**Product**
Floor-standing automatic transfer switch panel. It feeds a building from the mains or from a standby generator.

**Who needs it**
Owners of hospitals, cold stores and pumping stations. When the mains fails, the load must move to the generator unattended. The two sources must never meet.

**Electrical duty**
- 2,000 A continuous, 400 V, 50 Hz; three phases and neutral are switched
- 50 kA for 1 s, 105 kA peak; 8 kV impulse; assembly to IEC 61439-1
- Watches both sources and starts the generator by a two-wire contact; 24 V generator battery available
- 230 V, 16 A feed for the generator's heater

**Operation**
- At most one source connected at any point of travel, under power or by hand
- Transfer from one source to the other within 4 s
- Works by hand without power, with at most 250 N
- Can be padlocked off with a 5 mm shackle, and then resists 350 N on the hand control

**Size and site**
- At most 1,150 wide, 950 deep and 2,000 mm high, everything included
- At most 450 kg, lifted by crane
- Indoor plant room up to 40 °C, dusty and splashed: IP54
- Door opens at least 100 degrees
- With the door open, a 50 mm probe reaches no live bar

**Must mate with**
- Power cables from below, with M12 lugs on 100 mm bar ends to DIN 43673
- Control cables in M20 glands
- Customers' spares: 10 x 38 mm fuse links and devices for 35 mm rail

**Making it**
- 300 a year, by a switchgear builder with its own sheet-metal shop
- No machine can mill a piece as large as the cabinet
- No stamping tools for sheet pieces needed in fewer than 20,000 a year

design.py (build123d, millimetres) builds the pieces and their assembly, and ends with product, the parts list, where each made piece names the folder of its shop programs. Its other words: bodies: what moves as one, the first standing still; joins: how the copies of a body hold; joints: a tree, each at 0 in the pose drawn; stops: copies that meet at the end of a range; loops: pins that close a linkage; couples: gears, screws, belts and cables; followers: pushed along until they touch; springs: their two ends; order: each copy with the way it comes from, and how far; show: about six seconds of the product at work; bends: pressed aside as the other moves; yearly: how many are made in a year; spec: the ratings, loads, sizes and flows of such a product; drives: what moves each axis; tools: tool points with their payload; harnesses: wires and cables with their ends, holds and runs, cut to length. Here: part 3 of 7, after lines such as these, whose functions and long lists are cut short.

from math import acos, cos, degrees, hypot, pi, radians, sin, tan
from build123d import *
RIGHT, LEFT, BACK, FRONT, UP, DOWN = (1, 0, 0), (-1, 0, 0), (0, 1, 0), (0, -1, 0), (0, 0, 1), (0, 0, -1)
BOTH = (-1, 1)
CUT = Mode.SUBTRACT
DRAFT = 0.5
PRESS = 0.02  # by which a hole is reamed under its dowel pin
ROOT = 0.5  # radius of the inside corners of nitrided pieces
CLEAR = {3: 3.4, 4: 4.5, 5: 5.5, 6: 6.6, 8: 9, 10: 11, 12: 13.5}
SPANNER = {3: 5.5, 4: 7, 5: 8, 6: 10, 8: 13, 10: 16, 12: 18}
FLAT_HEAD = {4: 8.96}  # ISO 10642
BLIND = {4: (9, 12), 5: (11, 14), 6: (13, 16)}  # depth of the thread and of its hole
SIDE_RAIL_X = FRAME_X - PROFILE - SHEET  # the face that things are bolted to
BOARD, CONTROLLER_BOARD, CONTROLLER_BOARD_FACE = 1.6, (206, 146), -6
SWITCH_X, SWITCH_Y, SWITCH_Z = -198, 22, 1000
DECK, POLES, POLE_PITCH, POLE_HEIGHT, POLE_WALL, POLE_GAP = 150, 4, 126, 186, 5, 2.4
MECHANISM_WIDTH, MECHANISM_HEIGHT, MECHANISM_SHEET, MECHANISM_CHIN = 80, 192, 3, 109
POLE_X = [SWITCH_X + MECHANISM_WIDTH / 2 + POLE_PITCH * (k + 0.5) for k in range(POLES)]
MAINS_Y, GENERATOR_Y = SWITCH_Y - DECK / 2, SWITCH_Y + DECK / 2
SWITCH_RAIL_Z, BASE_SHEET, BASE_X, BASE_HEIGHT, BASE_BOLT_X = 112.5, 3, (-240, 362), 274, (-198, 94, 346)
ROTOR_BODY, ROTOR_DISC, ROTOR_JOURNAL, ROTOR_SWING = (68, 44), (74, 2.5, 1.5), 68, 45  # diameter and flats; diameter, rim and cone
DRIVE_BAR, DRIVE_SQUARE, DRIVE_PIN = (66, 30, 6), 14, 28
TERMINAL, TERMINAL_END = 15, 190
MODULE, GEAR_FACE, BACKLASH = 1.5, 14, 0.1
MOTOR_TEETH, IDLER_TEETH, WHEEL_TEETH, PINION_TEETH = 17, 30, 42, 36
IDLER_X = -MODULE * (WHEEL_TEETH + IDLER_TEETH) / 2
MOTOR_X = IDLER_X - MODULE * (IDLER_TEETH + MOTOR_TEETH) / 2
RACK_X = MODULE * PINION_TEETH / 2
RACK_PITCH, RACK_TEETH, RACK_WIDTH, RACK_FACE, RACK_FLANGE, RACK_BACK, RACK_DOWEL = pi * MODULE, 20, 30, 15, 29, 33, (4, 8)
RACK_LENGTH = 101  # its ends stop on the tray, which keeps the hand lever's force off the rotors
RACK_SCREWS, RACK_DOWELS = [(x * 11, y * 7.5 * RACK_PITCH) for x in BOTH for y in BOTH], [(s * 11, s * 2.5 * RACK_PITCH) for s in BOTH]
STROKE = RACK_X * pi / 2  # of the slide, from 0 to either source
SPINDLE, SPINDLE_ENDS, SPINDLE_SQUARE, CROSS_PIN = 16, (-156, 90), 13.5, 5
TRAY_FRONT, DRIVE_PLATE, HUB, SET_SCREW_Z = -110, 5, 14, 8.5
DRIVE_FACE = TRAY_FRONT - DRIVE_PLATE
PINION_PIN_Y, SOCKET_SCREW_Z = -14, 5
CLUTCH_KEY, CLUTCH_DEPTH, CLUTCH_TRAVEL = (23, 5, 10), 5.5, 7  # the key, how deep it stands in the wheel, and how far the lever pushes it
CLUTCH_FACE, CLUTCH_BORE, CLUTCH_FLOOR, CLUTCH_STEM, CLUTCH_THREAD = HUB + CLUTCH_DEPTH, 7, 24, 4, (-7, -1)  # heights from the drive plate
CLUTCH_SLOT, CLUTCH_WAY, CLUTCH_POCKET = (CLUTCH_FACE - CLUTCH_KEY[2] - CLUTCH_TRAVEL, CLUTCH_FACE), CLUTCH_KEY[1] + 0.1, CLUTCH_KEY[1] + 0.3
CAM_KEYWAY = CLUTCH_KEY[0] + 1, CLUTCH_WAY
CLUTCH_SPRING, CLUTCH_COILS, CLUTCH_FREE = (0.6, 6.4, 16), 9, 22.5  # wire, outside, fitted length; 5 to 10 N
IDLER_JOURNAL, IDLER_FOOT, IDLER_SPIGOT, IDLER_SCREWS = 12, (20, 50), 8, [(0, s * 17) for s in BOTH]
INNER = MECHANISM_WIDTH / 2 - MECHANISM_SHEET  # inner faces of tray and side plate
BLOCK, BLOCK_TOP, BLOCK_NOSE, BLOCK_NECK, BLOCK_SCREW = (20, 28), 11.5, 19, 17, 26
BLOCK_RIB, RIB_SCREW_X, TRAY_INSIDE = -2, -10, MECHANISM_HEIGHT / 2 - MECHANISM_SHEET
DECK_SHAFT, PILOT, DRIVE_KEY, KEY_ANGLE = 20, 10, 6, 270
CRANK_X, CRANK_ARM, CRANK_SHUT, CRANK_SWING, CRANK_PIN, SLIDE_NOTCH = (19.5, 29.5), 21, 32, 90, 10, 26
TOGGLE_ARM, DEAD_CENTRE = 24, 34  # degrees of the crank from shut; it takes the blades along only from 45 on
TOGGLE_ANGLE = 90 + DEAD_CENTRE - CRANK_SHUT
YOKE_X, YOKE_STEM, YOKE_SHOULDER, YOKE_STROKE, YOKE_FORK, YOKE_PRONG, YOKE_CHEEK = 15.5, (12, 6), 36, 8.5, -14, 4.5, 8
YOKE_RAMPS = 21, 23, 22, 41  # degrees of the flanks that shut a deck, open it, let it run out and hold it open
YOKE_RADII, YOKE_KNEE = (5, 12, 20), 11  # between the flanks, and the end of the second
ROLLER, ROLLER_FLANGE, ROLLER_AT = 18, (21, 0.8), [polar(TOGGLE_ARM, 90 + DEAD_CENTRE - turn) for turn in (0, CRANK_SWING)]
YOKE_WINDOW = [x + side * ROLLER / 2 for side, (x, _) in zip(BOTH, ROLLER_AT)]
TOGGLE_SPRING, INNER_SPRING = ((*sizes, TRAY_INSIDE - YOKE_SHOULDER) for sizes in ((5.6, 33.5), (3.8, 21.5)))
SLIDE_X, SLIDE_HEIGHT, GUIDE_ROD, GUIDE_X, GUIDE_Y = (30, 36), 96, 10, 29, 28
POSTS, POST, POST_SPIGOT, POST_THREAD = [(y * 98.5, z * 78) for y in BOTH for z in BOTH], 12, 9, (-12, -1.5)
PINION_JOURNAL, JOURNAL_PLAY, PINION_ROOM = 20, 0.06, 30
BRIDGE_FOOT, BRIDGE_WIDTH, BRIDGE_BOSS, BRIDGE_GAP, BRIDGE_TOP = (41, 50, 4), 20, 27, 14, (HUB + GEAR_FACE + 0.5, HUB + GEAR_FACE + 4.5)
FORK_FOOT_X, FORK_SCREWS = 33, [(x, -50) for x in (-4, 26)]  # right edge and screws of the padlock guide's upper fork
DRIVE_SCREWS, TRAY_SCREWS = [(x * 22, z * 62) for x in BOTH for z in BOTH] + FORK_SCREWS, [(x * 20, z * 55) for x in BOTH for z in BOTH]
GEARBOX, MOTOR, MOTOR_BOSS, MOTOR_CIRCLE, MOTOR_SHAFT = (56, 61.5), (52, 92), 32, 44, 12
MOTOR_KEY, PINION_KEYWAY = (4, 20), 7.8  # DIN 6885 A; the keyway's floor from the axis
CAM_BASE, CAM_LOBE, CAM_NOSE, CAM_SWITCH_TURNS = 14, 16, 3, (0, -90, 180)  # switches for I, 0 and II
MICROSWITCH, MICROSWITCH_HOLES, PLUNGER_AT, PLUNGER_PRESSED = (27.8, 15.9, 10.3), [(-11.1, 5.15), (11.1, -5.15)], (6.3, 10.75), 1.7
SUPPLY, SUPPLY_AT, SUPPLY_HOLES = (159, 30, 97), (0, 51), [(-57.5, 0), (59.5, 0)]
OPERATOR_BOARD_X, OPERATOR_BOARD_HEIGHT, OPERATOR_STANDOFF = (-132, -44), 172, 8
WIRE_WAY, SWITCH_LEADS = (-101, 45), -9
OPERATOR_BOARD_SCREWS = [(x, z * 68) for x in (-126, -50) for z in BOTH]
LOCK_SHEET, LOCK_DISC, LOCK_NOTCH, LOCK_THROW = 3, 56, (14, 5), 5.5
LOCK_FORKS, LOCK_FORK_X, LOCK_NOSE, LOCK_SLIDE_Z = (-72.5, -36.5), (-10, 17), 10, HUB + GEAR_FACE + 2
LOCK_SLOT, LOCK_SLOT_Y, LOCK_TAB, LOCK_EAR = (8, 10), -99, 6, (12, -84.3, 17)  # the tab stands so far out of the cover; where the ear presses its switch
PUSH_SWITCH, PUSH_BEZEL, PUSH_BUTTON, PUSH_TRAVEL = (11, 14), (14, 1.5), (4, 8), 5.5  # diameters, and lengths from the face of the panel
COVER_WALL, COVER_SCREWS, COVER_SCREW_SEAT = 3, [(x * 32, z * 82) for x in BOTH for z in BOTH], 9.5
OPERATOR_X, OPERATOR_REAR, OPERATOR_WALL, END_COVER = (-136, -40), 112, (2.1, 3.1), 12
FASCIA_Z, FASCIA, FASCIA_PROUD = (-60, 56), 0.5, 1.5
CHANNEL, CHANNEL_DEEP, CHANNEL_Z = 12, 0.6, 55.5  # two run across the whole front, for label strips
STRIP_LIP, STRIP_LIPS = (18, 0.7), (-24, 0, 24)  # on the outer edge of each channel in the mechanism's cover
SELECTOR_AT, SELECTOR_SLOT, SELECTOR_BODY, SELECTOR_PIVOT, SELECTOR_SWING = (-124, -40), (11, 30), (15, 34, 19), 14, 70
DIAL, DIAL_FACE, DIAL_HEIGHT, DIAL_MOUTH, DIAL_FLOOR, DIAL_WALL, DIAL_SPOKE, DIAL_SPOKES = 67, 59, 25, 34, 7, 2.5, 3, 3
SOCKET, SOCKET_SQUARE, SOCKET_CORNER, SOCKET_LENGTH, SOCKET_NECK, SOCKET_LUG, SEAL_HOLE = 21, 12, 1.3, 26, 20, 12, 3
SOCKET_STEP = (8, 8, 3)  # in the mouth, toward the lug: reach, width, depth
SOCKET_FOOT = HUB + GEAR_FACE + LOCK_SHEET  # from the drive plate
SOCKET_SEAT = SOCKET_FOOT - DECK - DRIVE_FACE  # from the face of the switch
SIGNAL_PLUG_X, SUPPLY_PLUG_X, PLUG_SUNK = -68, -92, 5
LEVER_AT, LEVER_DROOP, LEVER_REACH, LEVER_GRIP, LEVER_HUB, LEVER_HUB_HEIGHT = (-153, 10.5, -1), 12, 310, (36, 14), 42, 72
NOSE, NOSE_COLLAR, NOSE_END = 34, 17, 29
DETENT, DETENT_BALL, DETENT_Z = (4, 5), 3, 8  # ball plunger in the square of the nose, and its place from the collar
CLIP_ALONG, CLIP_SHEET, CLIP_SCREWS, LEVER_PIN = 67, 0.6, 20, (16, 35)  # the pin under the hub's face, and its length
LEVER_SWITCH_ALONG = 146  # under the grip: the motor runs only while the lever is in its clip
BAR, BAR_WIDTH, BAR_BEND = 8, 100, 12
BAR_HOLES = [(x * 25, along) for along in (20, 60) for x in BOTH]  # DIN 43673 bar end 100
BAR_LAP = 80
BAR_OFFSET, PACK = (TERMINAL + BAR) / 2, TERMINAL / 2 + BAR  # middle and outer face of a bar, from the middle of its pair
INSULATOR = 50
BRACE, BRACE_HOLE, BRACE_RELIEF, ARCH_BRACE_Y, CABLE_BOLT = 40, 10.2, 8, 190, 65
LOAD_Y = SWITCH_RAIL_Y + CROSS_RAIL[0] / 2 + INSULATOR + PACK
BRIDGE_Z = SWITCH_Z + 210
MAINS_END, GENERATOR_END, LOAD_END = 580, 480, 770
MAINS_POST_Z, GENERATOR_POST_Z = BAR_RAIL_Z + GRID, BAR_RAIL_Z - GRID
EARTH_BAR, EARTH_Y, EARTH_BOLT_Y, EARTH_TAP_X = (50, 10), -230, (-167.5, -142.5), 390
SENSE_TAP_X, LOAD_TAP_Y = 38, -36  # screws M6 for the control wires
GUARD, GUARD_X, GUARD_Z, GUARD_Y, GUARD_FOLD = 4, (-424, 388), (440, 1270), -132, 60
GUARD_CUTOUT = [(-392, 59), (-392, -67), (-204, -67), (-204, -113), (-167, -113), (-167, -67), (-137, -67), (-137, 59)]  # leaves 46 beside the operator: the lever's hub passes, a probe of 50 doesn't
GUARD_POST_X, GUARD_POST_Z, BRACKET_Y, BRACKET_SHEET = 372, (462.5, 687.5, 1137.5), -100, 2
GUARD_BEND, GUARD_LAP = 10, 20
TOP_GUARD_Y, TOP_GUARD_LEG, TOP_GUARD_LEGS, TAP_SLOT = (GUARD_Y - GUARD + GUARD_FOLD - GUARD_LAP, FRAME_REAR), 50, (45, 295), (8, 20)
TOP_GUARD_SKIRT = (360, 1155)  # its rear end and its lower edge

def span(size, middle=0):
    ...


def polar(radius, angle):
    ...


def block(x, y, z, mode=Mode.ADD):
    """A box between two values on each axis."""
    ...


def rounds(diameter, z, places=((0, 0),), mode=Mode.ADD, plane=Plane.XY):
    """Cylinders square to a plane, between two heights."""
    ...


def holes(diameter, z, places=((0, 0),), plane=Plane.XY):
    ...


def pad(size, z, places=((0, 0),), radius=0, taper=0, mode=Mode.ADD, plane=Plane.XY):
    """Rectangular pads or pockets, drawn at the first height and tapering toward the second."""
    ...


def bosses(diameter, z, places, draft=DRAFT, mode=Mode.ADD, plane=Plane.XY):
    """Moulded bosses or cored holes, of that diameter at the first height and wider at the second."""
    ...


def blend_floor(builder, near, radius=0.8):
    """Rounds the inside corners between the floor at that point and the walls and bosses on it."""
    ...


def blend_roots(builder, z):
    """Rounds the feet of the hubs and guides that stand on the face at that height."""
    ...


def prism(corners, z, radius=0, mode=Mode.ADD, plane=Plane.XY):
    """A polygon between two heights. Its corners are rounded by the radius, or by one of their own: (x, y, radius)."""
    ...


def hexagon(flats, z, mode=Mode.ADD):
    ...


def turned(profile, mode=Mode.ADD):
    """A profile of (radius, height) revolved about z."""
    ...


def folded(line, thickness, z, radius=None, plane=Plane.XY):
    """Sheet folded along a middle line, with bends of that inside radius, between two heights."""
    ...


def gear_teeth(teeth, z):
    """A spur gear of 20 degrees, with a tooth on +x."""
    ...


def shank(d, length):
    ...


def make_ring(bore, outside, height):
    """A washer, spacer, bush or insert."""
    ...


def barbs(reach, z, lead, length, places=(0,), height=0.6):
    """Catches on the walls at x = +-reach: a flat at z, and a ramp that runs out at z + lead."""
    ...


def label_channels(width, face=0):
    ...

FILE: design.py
def make_interlock_slide():
    """It has a notch for each crank pin. The long finger closes a deck, the short corner opens it, and the straight edge then locks it open."""
    top, pin = SLIDE_HEIGHT / 2, CRANK_PIN / 2
    shut, opened = polar(CRANK_ARM, CRANK_SHUT), polar(CRANK_ARM, CRANK_SHUT - CRANK_SWING)
    lock, floor, tip = opened[0] + pin + 0.05 - DECK / 2, CRANK_ARM + pin + 1 - DECK / 2, DECK_SHAFT / 2 + 0.5 - DECK / 2
    finger = shut[1] - pin - 0.15 - STROKE
    half = [(lock, top), (lock, finger + SLIDE_NOTCH), (floor, finger + SLIDE_NOTCH), (floor, finger), (tip, finger, 1.5), (tip, -top)]
    with BuildPart() as slide:
        prism([*half, *[(-x, -y, *radius) for x, y, *radius in half]], SLIDE_X, 2.6)
        pad((16, SLIDE_HEIGHT - 2), (GUIDE_X - 7, SLIDE_X[1]), [(s * GUIDE_Y, 0) for s in BOTH], 2)
        blend_roots(slide, SLIDE_X[0])
        holes(GUIDE_ROD, span(SLIDE_HEIGHT), [(s * GUIDE_Y, GUIDE_X) for s in BOTH], Plane.XZ)
        pad((RACK_WIDTH + 2 * ROOT, 2 * (RACK_BACK - RACK_FLANGE)), span(SLIDE_HEIGHT), [(0, RACK_FLANGE)], ROOT, mode=CUT, plane=Plane.XZ)
        holes(RACK_DOWEL[0] - PRESS, SLIDE_X, RACK_DOWELS)
        with Locations(*[(x, y, SLIDE_X[1]) for x, y in RACK_SCREWS]):
            CounterSinkHole(CLEAR[4] / 2, FLAT_HEAD[4] / 2, counter_sink_angle=90)
    return slide.part


def make_slide_rack():
    """A toothed rib between two flanges for screws and dowels."""
    gap, flank = RACK_PITCH / 4 + BACKLASH / 2, tan(radians(20))
    with BuildPart() as rack:
        pad((RACK_WIDTH, RACK_LENGTH), (RACK_FLANGE, RACK_BACK))
        pad((RACK_FACE, RACK_LENGTH), (RACK_X - MODULE, RACK_FLANGE))
        with BuildSketch(Plane.YZ):
            with Locations((0, RACK_X)), GridLocations(RACK_PITCH, 0, RACK_TEETH + 1, 1):
                Polygon(*[(s * (gap - depth * flank), depth) for s, depth in ((-1, -MODULE), (1, -MODULE), (1, 1.25 * MODULE), (-1, 1.25 * MODULE))], align=None)
        extrude(amount=RACK_WIDTH / 2, both=True, mode=CUT)
        holes(4, (0, RACK_BACK), RACK_SCREWS)
        holes(RACK_DOWEL[0] + PRESS, (0, RACK_BACK), RACK_DOWELS)
    return rack.part


def crank_keyway():
    """As wide as the key and its play."""
    play, first, depth, half = CRANK_SWING - ROTOR_SWING, KEY_ANGLE - CRANK_SHUT, DECK_SHAFT / 2 + 3, DRIVE_KEY / 2 + 0.05
    corners = (0, 5, -half), (0, depth, -half), *[(play * k / 8, depth + 0.4, 0) for k in (1, 4, 7)], (play, depth, half), (play, 5, half)
    return [tuple(Vector(x, y).rotate(Axis.Z, first + turn))[:2] for turn, x, y in corners]


def make_crank():
    """Turns on its deck shaft. By the wide keyway it is 11 degrees past dead centre, and at speed, before it moves the shut blades."""
    pins = [polar(CRANK_ARM, 0), polar(TOGGLE_ARM, TOGGLE_ANGLE)]
    with BuildPart() as crank:
        with BuildSketch(Plane.XY.offset(CRANK_X[0])) as outline:
            Circle(18)
            for pin in pins:
                SlotCenterPoint((pin[0] / 2, pin[1] / 2), pin, 16)
            fillet([v for v in outline.vertices() if abs(hypot(v.X, v.Y) - 18) < 0.01], 3.5)
        extrude(amount=CRANK_X[1] - CRANK_X[0])
        holes(DECK_SHAFT, CRANK_X)
        holes(CRANK_PIN - PRESS, CRANK_X, pins)
        prism(crank_keyway(), CRANK_X, ROOT, CUT)
    return crank.part


def make_deck_shaft():
    """Its pilot runs in a bearing block and its journal in the tray; the square carries the drive bar."""
    side = MECHANISM_WIDTH / 2
    with BuildPart() as shaft:
        rounds(PILOT - 0.04, (BLOCK_NOSE - 7.5, BLOCK_NOSE + 0.1))
        rounds(DECK_SHAFT - 0.06, (BLOCK_NOSE + 0.1, side))
        pad((DRIVE_SQUARE, DRIVE_SQUARE), (side, side + DRIVE_BAR[2]))
        block((DECK_SHAFT / 2 - 3.5, DECK_SHAFT), span(DRIVE_KEY), (BLOCK_NOSE, CRANK_X[1]), CUT)
        holes(DRIVE_KEY, (DECK_SHAFT / 2 - 3.5, DECK_SHAFT), [(0, CRANK_X[1])], Plane.YZ)
    return shaft.part


def make_drive_key():
    with BuildPart() as key:
        block(span(DRIVE_KEY, DECK_SHAFT / 2 - 0.5), span(DRIVE_KEY), CRANK_X)
    return key.part


def yoke_flanks():
    """From the left of the window to its right. The first and the last touch the roller where it rests."""
    (shut, opened), (left, right), r = ROLLER_AT, YOKE_WINDOW, ROLLER / 2
    shutting, opening, running, holding = (tan(radians(ramp)) for ramp in YOKE_RAMPS)
    ridge, rest = (y + r * hypot(1, slope) + x * slope for (x, y), slope in ((shut, shutting), (opened, holding)))
    knee = ridge + YOKE_KNEE * opening
    bend = (rest - knee - YOKE_KNEE * running) / (holding - running)
    corners = [(left, ridge - left * shutting), (0, ridge), (YOKE_KNEE, knee), (bend, rest - bend * holding), (right, rest - right * holding)]
    return [(*corner, radius) for corner, radius in zip(corners, (r - 1, *YOKE_RADII, r - 1))]


def make_toggle_yoke():
    """The spring presses its ridge on the crank's roller, which snaps down either flank and stops against the side of the window.

    The opening flank spends the spring's work while the blades slide off their tongues. The fork slides on the bearing block, the stem in the tray.
    """
    fork, (width, thickness) = BLOCK_NECK / 2 + 0.1, YOKE_STEM
    left, right = ([(x, -YOKE_PRONG, 3.5), (s * 15, -YOKE_PRONG, 3.5), (s * fork, YOKE_PRONG), (s * fork, YOKE_FORK), (x, YOKE_FORK, 3), (x + s * YOKE_CHEEK, YOKE_FORK + YOKE_CHEEK, 3),
                    (x + s * YOKE_CHEEK, YOKE_SHOULDER, 2), (s * width / 2, YOKE_SHOULDER), (s * width / 2, MECHANISM_HEIGHT / 2 + 1)] for s, x in zip(BOTH, YOKE_WINDOW))
    with BuildPart() as yoke:
        prism([*yoke_flanks(), *right, *left[::-1]], span(thickness), 0.8)
    return yoke.part


def make_toggle_roller():
    """Turns on the toggle pin, in a bush; its flange runs between yoke and crank."""
    (flange, thick), body = ROLLER_FLANGE, span(YOKE_STEM[1] + 0.2)
    with BuildPart() as roller:
        rounds(ROLLER, body)
        rounds(flange, (body[1], body[1] + thick))
        holes(CRANK_PIN + 2, span(ROLLER))
    return roller.part


def make_toggle_spring():
    wire, outside, length = TOGGLE_SPRING
    return make_ring(outside - 2 * wire, outside, length)


def make_inner_toggle_spring():
    wire, outside, length = INNER_SPRING
    return make_ring(outside - 2 * wire, outside, length)


def make_bearing_block():
    """The spindle runs through it; its nose carries the pilot of a deck shaft. Its rib ties the tray's flanges against the toggle spring."""
    with BuildPart() as bearing:
        pad((BLOCK[0], 2 * TRAY_INSIDE), (-INNER, BLOCK_RIB))
        pad(BLOCK, (BLOCK_RIB, BLOCK_TOP))
        rounds(BLOCK_NECK, (BLOCK_TOP, BLOCK_NOSE))
        holes(SPINDLE + 2, span(BLOCK[0]), plane=Plane.YZ)
        holes(PILOT + 2, (BLOCK_NOSE - 8, BLOCK_NOSE))
        holes(6, (-INNER, BLIND[6][1] - INNER), [(0, s * BLOCK_SCREW) for s in BOTH])
        for side in BOTH:
            holes(6, (side * TRAY_INSIDE, side * (TRAY_INSIDE - BLIND[6][1])), [(0, RIB_SCREW_X)], Plane.XZ)
    return bearing.part


# Drive. These pieces are drawn as seen from the front: x to the right, y up, z toward the door.

CAM_SWITCHES = [Rot(0, 0, turn) * Pos(-PLUNGER_AT[0], PLUNGER_PRESSED - CAM_LOBE - PLUNGER_AT[1]) for turn in CAM_SWITCH_TURNS]
CAM_SWITCH_SCREWS = [tuple((switch * Pos(*hole)).position)[:2] for switch in CAM_SWITCHES for hole in MICROSWITCH_HOLES]
MOTOR_HOLES = [polar(MOTOR_CIRCLE / 2, 45 + 90 * k) for k in range(4)]
MOTOR_SCREWS = [(MOTOR_X + x, y) for x, y in MOTOR_HOLES]
CIRCLIP_Y = DECK / 2 + BLOCK[0] / 2 + 0.1


def make_spindle():
    """Its square end enters the lever socket from behind. The clutch's key slides in its slot, and the plunger in its bore."""
    front, rear = (-y for y in SPINDLE_ENDS)
    with BuildPart() as spindle:
        rounds(SPINDLE - 0.04, (rear, front - SPINDLE_SQUARE))
        chamfer(spindle.edges().group_by(Axis.Z)[0], 0.8)
        pad((SOCKET_SQUARE - 0.1, SOCKET_SQUARE - 0.1), (front - SPINDLE_SQUARE, front), radius=1.5)
        turned([(7.6, -CIRCLIP_Y), (9, -CIRCLIP_Y), (9, -CIRCLIP_Y - 1.1), (7.6, -CIRCLIP_Y - 1.1)], CUT)  # DIN 471 groove
        holes(CROSS_PIN, span(SPINDLE), [(0, -PINION_PIN_Y)], Plane.YZ)
        with BuildSketch(Plane.YZ), Locations((0, sum(CLUTCH_SLOT) / 2 - DRIVE_FACE)):
            SlotCenterToCenter(CLUTCH_SLOT[1] - CLUTCH_SLOT[0], CLUTCH_WAY, rotation=90)
        extrude(amount=SPINDLE / 2, both=True, mode=CUT)
        holes(CLUTCH_BORE, (CLUTCH_FLOOR - DRIVE_FACE, front))
        holes(CLUTCH_STEM + 0.2, (CLUTCH_FACE - DRIVE_FACE, front))
    return spindle.part


def make_rack_pinion():
    with BuildPart() as pinion:
        gear_teeth(PINION_TEETH, span(GEAR_FACE))
        rounds(2 * CAM_BASE, (0, GEAR_FACE / 2 + HUB))
        blend_roots(pinion, GEAR_FACE / 2)
        holes(SPINDLE, (-GEAR_FACE, GEAR_FACE + HUB))
        holes(CROSS_PIN, span(2 * CAM_BASE), [(0, -PINION_PIN_Y)], Plane.YZ)
    return pinion.part


def make_spindle_wheel():
    """Turns freely on the spindle, which it drives by the key in its pocket."""
    with BuildPart() as wheel:
        gear_teeth(WHEEL_TEETH, (HUB, HUB + GEAR_FACE))
        holes(SPINDLE, (HUB, HUB + GEAR_FACE))
        with BuildSketch(Plane.XY.offset(HUB)):
            SlotCenterToCenter(CLUTCH_KEY[0], CLUTCH_POCKET)
        extrude(amount=CLUTCH_DEPTH, mode=CUT)
    return wheel.part

def make_clutch_key():
    with BuildPart() as key:
        pad(CLUTCH_KEY[:2], (-CLUTCH_KEY[2], 0))
        holes(3, (-CLUTCH_KEY[2], 0))
    return key.part


def make_clutch_plunger():
    """The hand lever pushes it in, and the key out of the wheel: the motor then can't turn the lever, and the hand doesn't turn the motor.

    When the lever is out, the key drops back within half a turn of the wheel.
    """
    head, tip = CLUTCH_FLOOR + CLUTCH_SPRING[2] - CLUTCH_FACE, SOCKET_FOOT + SOCKET_LENGTH - (NOSE_END - NOSE_COLLAR) + CLUTCH_TRAVEL - CLUTCH_FACE
    with BuildPart() as plunger:
        shank(3, -CLUTCH_THREAD[0])
        turned([(1.15, 0), (2, 0), (2, -1.1), (1.15, -1.1)], CUT)  # thread relief
        rounds(CLUTCH_STEM, (0, head))
        rounds(CLUTCH_BORE - 0.1, (head, tip))
    return plunger.part


def make_clutch_spring():
    wire, outside, length = CLUTCH_SPRING
    return make_ring(outside - 2 * wire, outside, length)


def make_position_cam():
    """Its lobe presses the switches for I, 0 and II in turn. The clutch's key never leaves its keyways, so it follows the hand lever too."""
    nose, flank = Vector(0, CAM_NOSE - CAM_LOBE), degrees(acos((CAM_BASE - CAM_NOSE) / (CAM_LOBE - CAM_NOSE)))
    with BuildPart() as cam:
        with BuildSketch(Plane.XY.offset(1)):
            Circle(CAM_BASE)
            with Locations(nose):
                Circle(CAM_NOSE)
            Polygon(polar(CAM_BASE, -90 - flank), *[nose + polar(CAM_NOSE, -90 + s * flank) for s in BOTH], polar(CAM_BASE, flank - 90), align=None)
        extrude(amount=HUB - 1.1)
        holes(SPINDLE, (0, HUB))
        pad(CAM_KEYWAY, (0, HUB), mode=CUT)
    return cam.part


def make_idler_gear():
    with BuildPart() as idler:
        gear_teeth(IDLER_TEETH, (0, GEAR_FACE))
        holes(IDLER_JOURNAL + 2, (0, GEAR_FACE))
    return idler.part


def make_idler_stud():
    """Its long foot lies in the line of the tooth loads and spreads their moment, 110 N m at a stall, into the drive plate."""
    (width, length), groove, r, shoulder = IDLER_FOOT, HUB + GEAR_FACE + 0.2, IDLER_JOURNAL / 2 - 0.02, HUB - 0.1
    with BuildPart() as stud:
        turned([(0, 0), (length / 2, 0), (length / 2, shoulder), (r, shoulder), (r, groove), (5, groove), (5, groove + 1.3), (r, groove + 1.3), (r, groove + 3), (0, groove + 3)])
        blend_roots(stud, shoulder)
        block(span(width), span(length + 1), (0, groove + 3), Mode.INTERSECT)
        rounds(IDLER_SPIGOT - 0.03, (0.5 - DRIVE_PLATE, 0))
        holes(8, (0, shoulder), IDLER_SCREWS)
    return stud.part


def make_motor_pinion():
    # The broach rounds the keyway's corners by 0.2
    with BuildPart() as pinion:
        gear_teeth(MOTOR_TEETH, (HUB, HUB + GEAR_FACE))
        rounds(21.5, (3.5, HUB))
        rounds(PINION_JOURNAL - JOURNAL_PLAY, (HUB + GEAR_FACE, BRIDGE_TOP[1]))
        blend_roots(pinion, HUB + GEAR_FACE)
        holes(MOTOR_SHAFT, (0, BRIDGE_TOP[1]))
        block((0, PINION_KEYWAY), span(MOTOR_KEY[0]), (0, BRIDGE_TOP[1]), CUT)
        holes(5, (0, -MOTOR_SHAFT), [(0, SET_SCREW_Z)], Plane.YZ)
    return pinion.part


def bridge_outline():
    with BuildSketch(mode=Mode.PRIVATE) as outline:
        Rectangle(BRIDGE_WIDTH, BRIDGE_FOOT[1])
        Circle(BRIDGE_BOSS / 2)
        fillet([v for v in outline.vertices() if 1 < abs(v.Y) < BRIDGE_BOSS / 2], 6.5)
    return outline.sketch


def make_pinion_bridge():
    """Takes the pinion's tooth load off the gearbox. It finds its place on the greased journal before the motor's screws are tightened."""
    width, length, foot = BRIDGE_FOOT
    with BuildPart() as bridge:
        pad((width, length), (0, foot), radius=5)
        extrude(bridge_outline(), BRIDGE_TOP[1], dir=UP)
        holes(PINION_ROOM, (0, BRIDGE_TOP[0]))
        holes(PINION_JOURNAL, BRIDGE_TOP)
        block((0, BRIDGE_BOSS), span(BRIDGE_GAP), BRIDGE_TOP, CUT)  # on the side that bears no load, to let the idler pass
        holes(CLEAR[5], (0, foot), MOTOR_HOLES)
    return bridge.part


def socket_outline(play=0):
    """The lever socket with its lug."""
    with BuildSketch(mode=Mode.PRIVATE) as outline:
        Circle(SOCKET / 2 - PRESS * bool(play))
        SlotCenterPoint((-SOCKET_LUG / 2, 0), (-SOCKET_LUG, 0), 8 + 2 * play)
        fillet([v for v in outline.vertices() if -SOCKET / 2 < v.X < 0], 3.5 - play)
    return outline.sketch


def make_lever_socket():
    """Takes the 12 mm square of the hand lever; its cross holes catch the lever's ball, and its lug turns the dial."""
    with BuildPart() as socket:
        rounds(SOCKET, (0, SOCKET_NECK))
        extrude(Pos(0, 0, SOCKET_NECK) * socket_outline(), SOCKET_LENGTH - SOCKET_NECK, dir=UP)
        pad((SOCKET_SQUARE, SOCKET_SQUARE), (0, SOCKET_LENGTH), radius=SOCKET_CORNER, mode=CUT)
        pad(SOCKET_STEP[:2], (SOCKET_LENGTH, SOCKET_LENGTH - SOCKET_STEP[2]), [(-SOCKET_STEP[0] / 2, 0)], SOCKET_CORNER, mode=CUT)
        holes(SEAL_HOLE, (SOCKET_NECK, SOCKET_LENGTH), [(-SOCKET_LUG - 0.5, 0)])
        holes(5, (0, SOCKET), [(0, SOCKET_SCREW_Z)], Plane.YZ)
        for plane in (Plane.YZ, Plane.XZ):
            holes(DETENT_BALL, span(2 * SOCKET), [(0, SOCKET_LENGTH - DETENT_Z)], plane)
    return socket.part


def make_lock_disc():
    """Sits on the spindle's square. Its notch faces the padlock slide only at 0."""
    width, depth = LOCK_NOTCH
    with BuildPart() as disc:
        rounds(LOCK_DISC, (0, LOCK_SHEET))
        pad((SOCKET_SQUARE + 0.1, SOCKET_SQUARE + 0.1), (0, LOCK_SHEET), radius=SOCKET_CORNER, mode=CUT)
        pad((2 * depth + 0.4, width), (0, LOCK_SHEET), [(LOCK_DISC / 2, 0)], 1, mode=CUT)
    return disc.part


def make_padlock_slide():
    """Lifted by its tab, it enters the lock disc, and its ear opens the lock switch. A shackle of 5 under the tab keeps it there."""
    (left, right), (ear_x, ear_y, ear_z), tab, half = LOCK_FORK_X, LOCK_EAR, LOCK_SLOT[0] - 0.4, LOCK_SHEET / 2
    tip, tab_y, tail = LOCK_NOTCH[1] - LOCK_DISC / 2 - LOCK_THROW, LOCK_SLOT_Y - LOCK_SLOT[1] / 2 + half + 0.2, ear_y + 3 * half + 2
    low, high = LOCK_FORKS[0] + half, LOCK_FORKS[1] - half - LOCK_THROW
    flanks = [[(x, tail), (x, low), (x + 4 * s, low), (x + 4 * s, high), (x, high), (x, tip - LOCK_THROW), (s * LOCK_NOSE / 2, tip - LOCK_THROW, 0.8), (s * LOCK_NOSE / 2, tip, 0.8)]
              for s, x in zip(BOTH, (left, right))]
    with BuildPart() as slide:
        prism([*flanks[1], *flanks[0][::-1]], span(LOCK_SHEET, LOCK_SLIDE_Z))
        folded([(tail, LOCK_SLIDE_Z), (tab_y, LOCK_SLIDE_Z), (tab_y, DECK + DRIVE_FACE + LOCK_TAB)], LOCK_SHEET, span(tab), plane=Plane.YZ)
        folded([(tail, LOCK_SLIDE_Z), (ear_y, LOCK_SLIDE_Z), (ear_y, ear_z - 5)], LOCK_SHEET, (2 * ear_x - right, right), plane=Plane.YZ)
    return slide.part


def make_padlock_guide():
    """Two forks, which the cover closes, guide the padlock slide and stop its shoulders. The lower one carries the lock switch.
    The upper one holds the padlocked spindle against the hand lever, so it has a wide foot and two screws of its own.
    """
    (left, right), (low, high), half = LOCK_FORK_X, LOCK_FORKS, LOCK_SHEET / 2
    top, screws, strip = LOCK_SLIDE_Z + half + 0.2, [(x, y) for x, y in DRIVE_SCREWS if y < 0], 11.6
    with BuildPart() as guide:
        folded([(low, top), (low, half), (high, half), (high, top)], LOCK_SHEET, LOCK_FORK_X, plane=Plane.YZ)
        folded([(screws[1][1] - strip / 2, half), (high, half), (high, top)], LOCK_SHEET, (right, FORK_FOOT_X), plane=Plane.YZ)
        pad((right - left + 18, LOCK_SHEET), (10, top), [((left + right) / 2, y) for y in LOCK_FORKS])
        pad((2 * screws[1][0] + 13, strip), (0, LOCK_SHEET), [(0, screws[1][1])], 3)
        block((left - 0.2, right + 0.2), (low - half, high + half), (LOCK_SLIDE_Z - half - 0.2, top), CUT)
        holes(CLEAR[5], (0, LOCK_SHEET), screws)
        holes(PUSH_SWITCH[0] + 0.2, span(LOCK_SHEET, -low), [LOCK_EAR[::2]], Plane.XZ)
    return guide.part


def make_safety_switch():
    """Snaps into a panel 3 thick, whose face is z = 0."""
    diameter, length = PUSH_SWITCH
    with BuildPart() as body:
        rounds(diameter, (-length, 0))
        rounds(PUSH_BEZEL[0], (0, PUSH_BEZEL[1]))
        barbs(diameter / 2, -LOCK_SHEET, -4, 2)
        holes(PUSH_BUTTON[0] + 0.2, (-PUSH_BUTTON[1], PUSH_BEZEL[1]))
    return body.part


def make_safety_switch_plunger():
    diameter, proud = PUSH_BUTTON
    with BuildPart() as plunger:
        rounds(diameter, (PUSH_TRAVEL - proud, proud))
        fillet(plunger.edges().group_by(Axis.Z)[-1], 1)
    return plunger.part


def make_drive_plate():
    left, right, top, thick = OPERATOR_X[0] + 3, INNER - 1, POLE_HEIGHT / 2 - 5, (-DRIVE_PLATE, 0)
    with BuildPart() as plate:
        pad((right - left, 2 * top), thick, [((left + right) / 2, 0)], 2)
        holes(SPINDLE + 2, thick)
        holes(IDLER_SPIGOT, thick, [(IDLER_X, 0)])
        holes(CLEAR[8], thick, [(IDLER_X + x, y) for x, y in IDLER_SCREWS])
        holes(MOTOR_BOSS + 0.1, thick, [(MOTOR_X, 0)])
        holes(CLEAR[5], thick, MOTOR_SCREWS + DRIVE_SCREWS)
        holes(4, thick, COVER_SCREWS)
        holes(3, thick, CAM_SWITCH_SCREWS + OPERATOR_BOARD_SCREWS)
        pad((50, 20), thick, [WIRE_WAY], 8, mode=CUT)
    return plate.part


def make_flanged_bush():
    with BuildPart() as bush:
        turned([(SPINDLE / 2, -11), (SPINDLE / 2 + 1, -11), (SPINDLE / 2 + 1, 0), (12, 0), (12, 1), (SPINDLE / 2, 1)])
    return bush.part


def make_motor_gearbox():
    diameter, length = GEARBOX
    with BuildPart() as gearbox:
        rounds(diameter, (-length, 0))
        chamfer(gearbox.edges(), 0.4)
        for z in (-11, 2 - length):
            turned([(diameter / 2 - 0.4, z), (diameter, z), (diameter, z + 0.5), (diameter / 2 - 0.4, z + 0.5)], CUT)  # joints of the ring gear
        rounds(MOTOR_BOSS, (0, 4))
        holes(5, (-10, 0), MOTOR_HOLES)
        holes(MOTOR_SHAFT + 0.2, (-10, 4))
    return gearbox.part


def make_motor_case():
    diameter, length = MOTOR
    end = -GEARBOX[1] - length
    with BuildPart() as motor:
        rounds(diameter, (end, end + length))
        fillet(motor.edges().group_by(Axis.Z)[0], 0.03 * diameter)
        rounds(diameter + 0.16, span(0.6 * length, end + 0.45 * length))  # flux ring
        rounds(0.32 * diameter, (end - 2, end))
        pad((0.5, 0.09 * diameter), (end - 6, end), [(s * 0.33 * diameter, 0) for s in BOTH])
    return motor.part


def make_motor_shaft():
    with BuildPart() as shaft:
        rounds(MOTOR_SHAFT, (-10, 32))
        chamfer(shaft.edges().group_by(Axis.Z)[-1], 0.4)
        with BuildSketch(Plane.YZ), Locations((0, 19)):
            SlotOverall(*MOTOR_KEY[::-1], rotation=90)
        extrude(amount=PINION_KEYWAY - 0.3)
    return shaft.part


def make_cam_switch():
    length, height, thick = MICROSWITCH
    with BuildPart() as body:
        pad((length, height), (0, thick), radius=1)
        holes(3.1, (0, thick), MICROSWITCH_HOLES)
        holes(3.4, (-height / 2, -2), [(PLUNGER_AT[0], thick / 2)], Plane.XZ)
        block(span(7, SWITCH_LEADS), (-height / 2 - 1, 0), span(7, thick / 2))  # the potted root of its leads
    return body.part


def make_cam_switch_plunger():
    with BuildPart() as plunger:
        rounds(3.2, (-PLUNGER_AT[1], 6 - PLUNGER_AT[1]), [(PLUNGER_AT[0], MICROSWITCH[2] / 2)], plane=Plane.XZ)
        fillet(plunger.edges().group_by(Axis.Y)[-1], 1)
    return plunger.part


def make_motor_supply():
    length, height, width = SUPPLY
    with BuildPart() as supply:
        pad((length, height), (-width, 0))
        block((-length / 2, 14 - length / 2), (0, height), (-width, -2), CUT)  # the step with its screw terminals
        holes(3, (-5, 0), SUPPLY_HOLES)
    return supply.part


def make_operator_board():
    """Reversing relays and plugs; the notch clears the motor's pinion and the idler's stud."""
    (left, right), top, notch = OPERATOR_BOARD_X, OPERATOR_BOARD_HEIGHT / 2, MOTOR_X - 14
    with BuildPart() as board:
        prism([(left, -top), (right, -top), (right, -26), (notch, -26), (notch, 26), (right, 26), (right, top), (left, top)], (0, BOARD), 2)
        holes(3.2, (0, BOARD), OPERATOR_BOARD_SCREWS)
    return board.part


def make_board_standoff():
    with BuildPart() as standoff:
        hexagon(SPANNER[3], (0, OPERATOR_STANDOFF))
        shank(3, 4)
        holes(3, (2, OPERATOR_STANDOFF))
    return standoff.part


def make_operator_plug(poles, pitch):
    """A lying header with its screw plug; the wires enter from +y."""
    row = [(k - (poles - 1) / 2) * pitch for k in range(poles)]
    with BuildPart() as plug:
        block(span(22), (-10, 8), (0, 9))
        block(span(21), (8, 15), (0, 12))
        holes(3.6, (10, 12), [(x, 11.5) for x in row])
        pad((3, 4), (-15, -13), [(x, 6) for x in row], mode=CUT, plane=Plane.XZ)
    return plug.part


# Covers of the switch, with z = 0 on its front face

def cover_outline(inset):
    """The mechanism's front: square at the top, with a rounded chin."""
    x, top = MECHANISM_WIDTH / 2 - 0.2 - inset, MECHANISM_HEIGHT / 2 - inset
    with BuildSketch(Plane.XY.offset(-DECK - TRAY_FRONT)) as outline:
        with BuildLine():
            Polyline((x, 2 - top), (x, top), (-x, top), (-x, 2 - top))
            ThreePointArc((-x, 2 - top), (0, inset - MECHANISM_CHIN), (x, 2 - top))
        make_face()
        fillet(outline.vertices(), 1.5)
    return outline.sketch


def make_mechanism_cover():
    deep, plate, side = DECK + TRAY_FRONT, -DECK - DRIVE_FACE, MECHANISM_WIDTH / 2
    with BuildPart() as cover:
        extrude(cover_outline(0), deep, dir=UP, taper=DRAFT)
        extrude(cover_outline(COVER_WALL), deep - COVER_WALL, dir=UP, taper=DRAFT, mode=CUT)
        blend_floor(cover, (0, 0, -COVER_WALL))
        bosses(11, (plate, -COVER_WALL), COVER_SCREWS)
        bosses(13.6, (-COVER_SCREW_SEAT - COVER_WALL, -COVER_WALL), COVER_SCREWS)
        bosses(10, (-COVER_SCREW_SEAT, 0), COVER_SCREWS, mode=CUT)
        for screw in COVER_SCREWS:
            blend_floor(cover, (*screw, -COVER_SCREW_SEAT))
        holes(CLEAR[4], (plate, 0), COVER_SCREWS)
        bosses(6.5, (-COVER_SCREW_SEAT - COVER_WALL, plate), COVER_SCREWS, mode=CUT)
        pad((9, POLE_HEIGHT - 9), (-deep, plate), [(-side, 0)], taper=1, mode=CUT)  # the drive plate runs on into the operator
        pad((9, 121), (-deep, -COVER_WALL - 1), [(-side, 0)], taper=1, mode=CUT)  # and so do gears and wires
        holes(DIAL_MOUTH + 2, (-COVER_WALL, 0))
        pad((4, 9), (-COVER_WALL, 0), [(-4, 38)], mode=CUT)  # index for the dial
        pad((3, 3), (-COVER_WALL, 0), [(0, -75)], mode=CUT)
        pad(LOCK_SLOT, (-COVER_WALL, 0), [(0, LOCK_SLOT_Y)], mode=CUT)
        pad((LOCK_SLOT[0] + 1, 9), (-deep, -3 * COVER_WALL), [(0, -MECHANISM_CHIN)], taper=1, mode=CUT)  # a padlock's shackle comes out under the chin
        label_channels(MECHANISM_WIDTH)
        pad(STRIP_LIP, (-CHANNEL_DEEP, 0), [(x, s * (CHANNEL_Z + (CHANNEL - STRIP_LIP[1]) / 2)) for x in STRIP_LIPS for s in BOTH])
    return cover.part


def make_label_strip():
    with BuildPart() as strip:
        pad((MECHANISM_WIDTH - 2, CHANNEL - 0.4), (0, FASCIA), radius=0.5)
        pad([side + 0.4 for side in STRIP_LIP], (0, FASCIA), [(x, (STRIP_LIP[1] - CHANNEL) / 2) for x in STRIP_LIPS], mode=CUT)
    return strip.part


def make_position_dial():
    """Turns with the spindle: the notch in its rim points left for the mains, up for off and right for the generator."""
    floor = SOCKET_SEAT + SOCKET_NECK
    mouth, bore, under, ceiling = DIAL_MOUTH / 2, SOCKET / 2 - PRESS, DIAL_FLOOR - DIAL_WALL, DIAL_HEIGHT - DIAL_WALL
    with BuildPart() as dial:
        turned([(DIAL / 2, 0.5), (DIAL / 2 - 0.2, 6), (DIAL_FACE / 2 + 1, 9), (DIAL_FACE / 2, DIAL_HEIGHT - 1), (DIAL_FACE / 2 - 1, DIAL_HEIGHT), (mouth, DIAL_HEIGHT),
                (mouth - 0.3, DIAL_FLOOR), (bore + 2.4, DIAL_FLOOR), (bore + 2.2, floor + 2), (bore, floor + 2), (bore, under), (mouth + 2, under), (mouth + 2.4, ceiling),
                (DIAL_FACE / 2 - 2.4, ceiling), (DIAL_FACE / 2 - 1.4, 8), (DIAL / 2 - 2.6, 5), (DIAL / 2 - 2.4, 0.5)])
        blend_floor(dial, (mouth - 2, 0, DIAL_FLOOR))
        with BuildSketch(Plane.XY.offset(DIAL_FLOOR)):
            with PolarLocations((bore + mouth) / 2 + 1, DIAL_SPOKES, 90):
                Rectangle(mouth - bore, DIAL_SPOKE)
        extrude(amount=floor + 2 - DIAL_FLOOR, taper=1)
        blend_floor(dial, (mouth + 6, 0, ceiling))
        extrude(socket_outline(0.15), DIAL_HEIGHT, dir=UP, mode=CUT)
        extrude(Pos(0, 0, DIAL_FLOOR) * socket_outline(0.15), DIAL_HEIGHT, dir=UP, taper=-1, mode=CUT)  # only the foot of the hub grips
        holes(6, (ceiling, DIAL_HEIGHT), [(-mouth - 1, 0)])
        pad((3, 10), (DIAL_HEIGHT, 9), [(-DIAL_FACE / 2 - 1, 0)], taper=2, mode=CUT)
    return dial.part


OPERATOR_DEPTH = DECK + OPERATOR_REAR
END_SECTION = (POLE_HEIGHT - 2, OPERATOR_DEPTH - 1)
END_MIDDLE = [(0, -END_SECTION[1] / 2)]


def operator_sleeve(inset=(0, 0), mode=Mode.ADD):
    """Its section has a raised field for the fascia, and is so much smaller all round at the right and the left end."""
    with BuildPart(mode=Mode.PRIVATE) as sleeve:
        for x, (height, depth), wall in zip(OPERATOR_X[::-1], ((POLE_HEIGHT, OPERATOR_DEPTH), END_SECTION), inset):
            low, high = FASCIA_Z[0] - 1 + wall / 3, FASCIA_Z[1] + 1 - wall / 3
            with BuildSketch(Plane.YZ.offset(x)):
                with Locations((0, -depth / 2)):
                    RectangleRounded(height - 2 * wall, depth - 2 * wall, 2 if wall else 3)
                with Locations((0, -wall)):
                    Polygon((low - 2 * FASCIA_PROUD, 0), (high + 2 * FASCIA_PROUD, 0), (high, FASCIA_PROUD), (low, FASCIA_PROUD), align=None)
        loft(ruled=True)
    add(sleeve.part, mode=mode)


def operator_hollow(mode=CUT):
    operator_sleeve(OPERATOR_WALL, mode)


def operator_notches(mode=CUT):
    pad((10, 5), (0, -12), [(-111, s * POLE_HEIGHT / 2) for s in BOTH], taper=1, mode=mode)


def plug_slots(mode=CUT):
    board = OPERATOR_STANDOFF + BOARD - DECK - DRIVE_FACE
    for side, x, height in ((1, SIGNAL_PLUG_X, 9), (-1, SUPPLY_PLUG_X, 12)):
        pad((10, height + 2), (OPERATOR_X[1], x - 12), [(side * POLE_HEIGHT / 2, board + height / 2)], taper=DRAFT, mode=mode, plane=Plane.YZ)


def make_operator_case():
    """A sleeve that slides over the drive from the left, drafted on all sides but its front. The slots above and below pass the plugs."""
    with BuildPart() as case:
        operator_sleeve()
        operator_hollow()
        block(OPERATOR_X, FASCIA_Z, (FASCIA_PROUD - FASCIA, FASCIA_PROUD), CUT)
        operator_notches()
        pad([s + 0.2 for s in SELECTOR_BODY[:2]], (-COVER_WALL, FASCIA_PROUD), [SELECTOR_AT], mode=CUT)
        pad([s + 3.4 for s in SELECTOR_BODY[:2]], (FASCIA_PROUD - FASCIA - 0.8, FASCIA_PROUD), [SELECTOR_AT], mode=CUT)
        plug_slots()
    return case.part


def make_operator_fascia():
    with BuildPart() as fascia:
        pad((OPERATOR_X[1] - OPERATOR_X[0] - 1, FASCIA_Z[1] - FASCIA_Z[0] - 0.4), (0, FASCIA), [(sum(OPERATOR_X) / 2, sum(FASCIA_Z) / 2)], 1)
        pad(SELECTOR_SLOT, (0, FASCIA), [SELECTOR_AT], 1, mode=CUT)
    return fascia.part


def under_lever(*alongs):
    """Places on the operator's end cover, so far along the stowed lever from its hub."""
    return [(LEVER_AT[2] - along * sin(radians(LEVER_DROOP)), along * cos(radians(LEVER_DROOP)) - DECK - LEVER_AT[1]) for along in alongs]


def make_operator_end_cover():
    """Its rim lies on x = 0. Four lugs enter the sleeve."""
    inside = COVER_WALL - END_COVER
    clips = under_lever(*span(CLIP_SCREWS, CLIP_ALONG))
    with BuildPart() as cover:
        pad(END_SECTION, (0, -END_COVER), END_MIDDLE, 3, 1, plane=Plane.YZ)
        chamfer(cover.edges().group_by(Axis.X)[0], 1.5)
        pad([s - 2 * COVER_WALL for s in END_SECTION], (0, inside), END_MIDDLE, 1.5, 1, CUT, Plane.YZ)
        bosses(7.5, (inside + 7, inside), clips, 1, plane=Plane.YZ)
        blend_floor(cover, (inside, *END_MIDDLE[0]))
        for end, inset in ((0, COVER_WALL + 1.5), (3, OPERATOR_WALL[1] + 2.7)):
            pad((5, 2.5), (inside, end), [(s * (END_SECTION[0] / 2 - inset), -OPERATOR_DEPTH * k / 3) for s in BOTH for k in (1, 2)], taper=DRAFT, plane=Plane.YZ)
        holes(2.8, (-END_COVER, 0), clips, Plane.YZ)
        holes(PUSH_SWITCH[0] + 0.2, (-END_COVER, inside), under_lever(LEVER_SWITCH_ALONG), Plane.YZ)
        holes(CLEAR[5], (-END_COVER, inside), [(z, -DECK - y) for y, z in POSTS], Plane.YZ)
        label_channels(2 * END_COVER)
    return cover.part


def make_selector_body():
    width, height, depth = SELECTOR_BODY
    with BuildPart() as body:
        pad((width, height), (-depth, -FASCIA))
        pad((width + 3, height + 3), (-FASCIA - 0.8, -FASCIA))
        barbs(width / 2, -OPERATOR_WALL[1], -4, 12)
        pad(SELECTOR_SLOT, (1 - depth, 0), mode=CUT)
        holes(3.1, span(width - 2), [(0, -SELECTOR_PIVOT)], Plane.YZ)
    return body.part


def make_selector_paddle():
    """About its pivot, with the paddle along +z."""
    width = SELECTOR_SLOT[0] - 0.8
    with BuildPart() as paddle:
        with BuildSketch(Plane.YZ):
            Circle(SELECTOR_PIVOT)
            Polygon((0, -3), (20, 10), (20, 20), (-20, 20), (-20, 10), align=None, mode=Mode.INTERSECT)
            SlotCenterPoint((0, 17), (0, 24), 5)
        extrude(amount=width / 2, both=True)
        rounds(3, span(SELECTOR_BODY[0] - 2.2), plane=Plane.YZ)
    return paddle.part


def lever_casting():
    width, thick = LEVER_GRIP
    with BuildPart(mode=Mode.PRIVATE) as casting:
        pad((LEVER_REACH + width / 2, width), (0, thick), [((LEVER_REACH - width / 2) / 2, 0)], 15)
        fillet(casting.edges().filter_by(Axis.Z, reverse=True), 4)
        turned([(0, 5), (width / 2 - 2, 5), (LEVER_HUB / 2 - 2, LEVER_HUB_HEIGHT - 7), (LEVER_HUB / 2, LEVER_HUB_HEIGHT - 6), (LEVER_HUB / 2, LEVER_HUB_HEIGHT), (0, LEVER_HUB_HEIGHT)])
        fillet(casting.faces().filter_by(GeomType.CONE).sort_by(SortBy.AREA)[-1].edges().filter_by(GeomType.LINE, reverse=True), 1.5)
    return casting.part


def make_hand_lever():
    """The grip runs along +x from the hub, whose nose points to +z."""
    with BuildPart() as lever:
        add(lever_casting())
        holes(SPINDLE, (LEVER_HUB_HEIGHT - 28, LEVER_HUB_HEIGHT))
        holes(CROSS_PIN, span(LEVER_HUB), [(0, LEVER_HUB_HEIGHT - LEVER_PIN[0])], Plane.XZ)
    return lever.part


def make_lever_nose():
    r = NOSE / 2
    with BuildPart() as nose:
        rounds(SPINDLE - 0.04, (-25, 0))
        turned([(0, 0), (r, 0), (r, 4), (r - 1, 5), (r - 1, NOSE_COLLAR - 1), (r - 2, NOSE_COLLAR), (0, NOSE_COLLAR)])
        pad((SOCKET_SQUARE - 0.2, SOCKET_SQUARE - 0.2), (NOSE_COLLAR, NOSE_END), radius=1.5)
        holes(CROSS_PIN, span(SPINDLE), [(0, -LEVER_PIN[0])], Plane.XZ)
        holes(DETENT[0], span(SOCKET_SQUARE), [(0, NOSE_COLLAR + DETENT_Z)], Plane.XZ)
    return nose.part


def make_lever_detent():
    """Holds the lever home in the socket, against the clutch's spring."""
    diameter, length = DETENT
    with BuildPart() as detent:
        rounds(diameter + 0.025, (-length, 0))
        with Locations((0, 0, 0.8 - DETENT_BALL / 2)):
            Sphere(DETENT_BALL / 2)
    return detent.part


def make_lever_clip():
    """Its jaws close over the lever's grip and flare out to let it in."""
    x, top = (LEVER_GRIP[0] + CLIP_SHEET) / 2, OPERATOR_X[0] - END_COVER - LEVER_AT[0] + LEVER_GRIP[1]
    jaw = [(x, CLIP_SHEET / 2), (x, top - 2.2), (x - 3, top + 0.8), (x + 1, top + 6)]
    with BuildPart() as clip:
        folded([*[(-a, b) for a, b in jaw[::-1]], *jaw], CLIP_SHEET, span(32), 4 * CLIP_SHEET, Plane.YZ)
        holes(4, (0, CLIP_SHEET), [(x, 0) for x in span(CLIP_SCREWS)])
    return clip.part


# Bars. The source bars are drawn flat from their cable end, the arched ones upright from the end of an upper terminal.

JOINT_LOW, JOINT_HIGH = SWITCH_Z - TERMINAL_END, SWITCH_Z + TERMINAL_END
LOAD_POST_Z = [SWITCH_Z + s * SWITCH_RAIL_Z for s in BOTH]
LOAD_TAP = span(BAR, BRIDGE_Z + 2 * BAR_OFFSET - JOINT_HIGH), [(0, LOAD_TAP_Y - MAINS_Y + BAR_OFFSET)]


def bar_end(end, way):
    return [(x, end + way * along) for x, along in BAR_HOLES]


def source_bar(end, post):
    pad((BAR_WIDTH, JOINT_LOW + BAR_LAP - end), span(BAR), [(0, (JOINT_LOW + BAR_LAP - end) / 2)])
    holes(CLEAR[12], span(BAR), bar_end(0, 1) + bar_end(JOINT_LOW - end, 1))
    holes(CLEAR[10], span(BAR), [(0, post - end)])
    holes(6, span(BAR), [(SENSE_TAP_X, post - end)])


def make_mains_bar():
    with BuildPart() as bar:
        source_bar(MAINS_END, MAINS_POST_Z)
    return bar.part


def make_generator_bar():
    with BuildPart() as bar:
        source_bar(GENERATOR_END, GENERATOR_POST_Z)
    return bar.part


def arch(reach, top, end):
    """The middle line of a bar that rises from an upper terminal, whose end is at z = 0, runs back by reach and comes down to end."""
    return [(0, -BAR_LAP), (0, top - JOINT_HIGH), (reach, top - JOINT_HIGH), (reach, end - JOINT_HIGH)]


BRIDGE_LINE = arch(DECK - 2 * BAR_OFFSET, BRIDGE_Z, JOINT_HIGH - BAR_LAP)
INNER_LOAD_LINE = arch(LOAD_Y - GENERATOR_Y - 2 * BAR_OFFSET, BRIDGE_Z, LOAD_END)
OUTER_LOAD_LINE = arch(LOAD_Y - MAINS_Y + 2 * BAR_OFFSET, BRIDGE_Z + 2 * BAR_OFFSET, LOAD_END)
EARTH_LINE = [(s * (SIDE_RAIL_X - EARTH_BAR[1] / 2), y) for s in BOTH for y in (0, EARTH_BOLT_Y[1] - EARTH_Y + 15)[::s]]


def arched_bar(line):
    reach, end = line[-1]
    folded(line, BAR, span(BAR_WIDTH), BAR_BEND, Plane.YZ)
    holes(CLEAR[12], span(BAR), bar_end(0, -1), Plane.XZ)
    holes(CLEAR[12], span(BAR, -reach), bar_end(end, 1), Plane.XZ)


def load_bar(line, start):
    arched_bar(line)
    holes(CLEAR[10], span(BAR, -line[-1][0]), [(0, z - JOINT_HIGH) for z in LOAD_POST_Z], Plane.XZ)
    holes(CLEAR[10], span(BAR, line[1][1]), [(0, ARCH_BRACE_Y - start)])


def make_bridge_bar():
    """Joins the upper terminals of the two decks, so that both load bars share the current from either."""
    with BuildPart() as bar:
        arched_bar(BRIDGE_LINE)
    return bar.part


def make_inner_load_bar():
    with BuildPart() as bar:
        load_bar(INNER_LOAD_LINE, GENERATOR_Y + BAR_OFFSET)
    return bar.part


def make_outer_load_bar():
    with BuildPart() as bar:
        load_bar(OUTER_LOAD_LINE, MAINS_Y - BAR_OFFSET)
        holes(6, *LOAD_TAP)
    return bar.part


def make_bar_packer():
    with BuildPart() as packer:
        pad((BAR_WIDTH, BAR_LAP), span(TERMINAL), [(0, BAR_LAP / 2)])
        holes(CLEAR[12], span(TERMINAL), bar_end(0, 1))
    return packer.part


def make_bar_brace():
    """Runs between the paired bars of all four poles. A fault's forces on them cancel in it, and don't bend the insulators."""
    with BuildPart() as brace:
        block((POLE_X[0] - BAR_WIDTH / 2, POLE_X[-1] + BAR_WIDTH / 2), span(BRACE), span(TERMINAL))
        holes(BRACE_HOLE, span(TERMINAL), [(x, 0) for x in POLE_X])
        holes(BRACE_RELIEF, span(TERMINAL), [(x + SENSE_TAP_X, 0) for x in POLE_X])  # round the tips of the tap screws
    return brace.part


def make_post_insulator():
    with BuildPart() as post:
        turned([(0, 0), (18, 0), (20, 14), (25, 18), (25, INSULATOR - 18), (20, INSULATOR - 14), (18, INSULATOR), (0, INSULATOR)])
        for z in ((0, 17.5), (INSULATOR - 17.5, INSULATOR)):
            holes(10, z)
    return post.part


def make_earth_bar():
    height, thick = EARTH_BAR
    with BuildPart() as bar:
        folded(EARTH_LINE, thick, span(height), BAR_BEND)
        holes(CLEAR[8], span(2 * SIDE_RAIL_X), [(y - EARTH_Y, 0) for y in EARTH_BOLT_Y], Plane.YZ)
        holes(CLEAR[12], span(thick), [(60 * k, 0) for k in range(-4, 5)], Plane.XZ)  # for lugs M12
        holes(6, span(thick), [(EARTH_TAP_X, 0)], Plane.XZ)
    return bar.part


# Guard

def make_guard():
    """Clear sheet in front of the switch and the bars, with its back on z = 0 and y = 0 at the spindle's height."""
    low, high = (z - SWITCH_Z for z in GUARD_Z)
    with BuildPart() as guard:
        folded([(low, GUARD / 2), (high - GUARD / 2, GUARD / 2), (high - GUARD / 2, GUARD - GUARD_FOLD)], GUARD, GUARD_X, GUARD_BEND, Plane.YZ)
        prism(GUARD_CUTOUT, (0, GUARD), 3, CUT)
        holes(8, (0, GUARD), [(s * GUARD_POST_X, z - SWITCH_Z) for s in BOTH for z in GUARD_POST_Z])
    return guard.part

def make_top_guard():
    """Roofs the load bars from under the guard's fold to the back panel, with z = 0 at its screws. It lies on the phase barriers; two slots pass the taps' wires.

    Its skirts close the sides down to the side rails.
    """
    x, top, (slot, slot_end), (end, hem) = SIDE_RAIL_X - GUARD / 2, GUARD_Z[1] - 1.5 * GUARD - GUARD_POST_Z[-1], TAP_SLOT, TOP_GUARD_SKIRT
    with BuildPart() as guard:
        block(span(2 * (SIDE_RAIL_X - GUARD - GUARD_BEND - 2)), TOP_GUARD_Y, span(GUARD, top))
        folded([(-x, hem - GUARD_POST_Z[-1]), (-x, top), (x, top), (x, hem - GUARD_POST_Z[-1])], GUARD, (-end, -TOP_GUARD_Y[0]), GUARD_BEND, Plane.XZ)
        pad((GUARD, TOP_GUARD_LEG), (-15, top / 2), [(s * x, y) for s in BOTH for y in TOP_GUARD_LEGS])
        holes(8, span(2 * SIDE_RAIL_X), [(y, 0) for y in TOP_GUARD_LEGS], Plane.YZ)
        pad((slot, 2 * (slot_end - TOP_GUARD_Y[0])), span(GUARD, top), [(pole, TOP_GUARD_Y[0]) for pole in (POLE_X[0], POLE_X[-1])], 3, mode=CUT)
    return guard.part
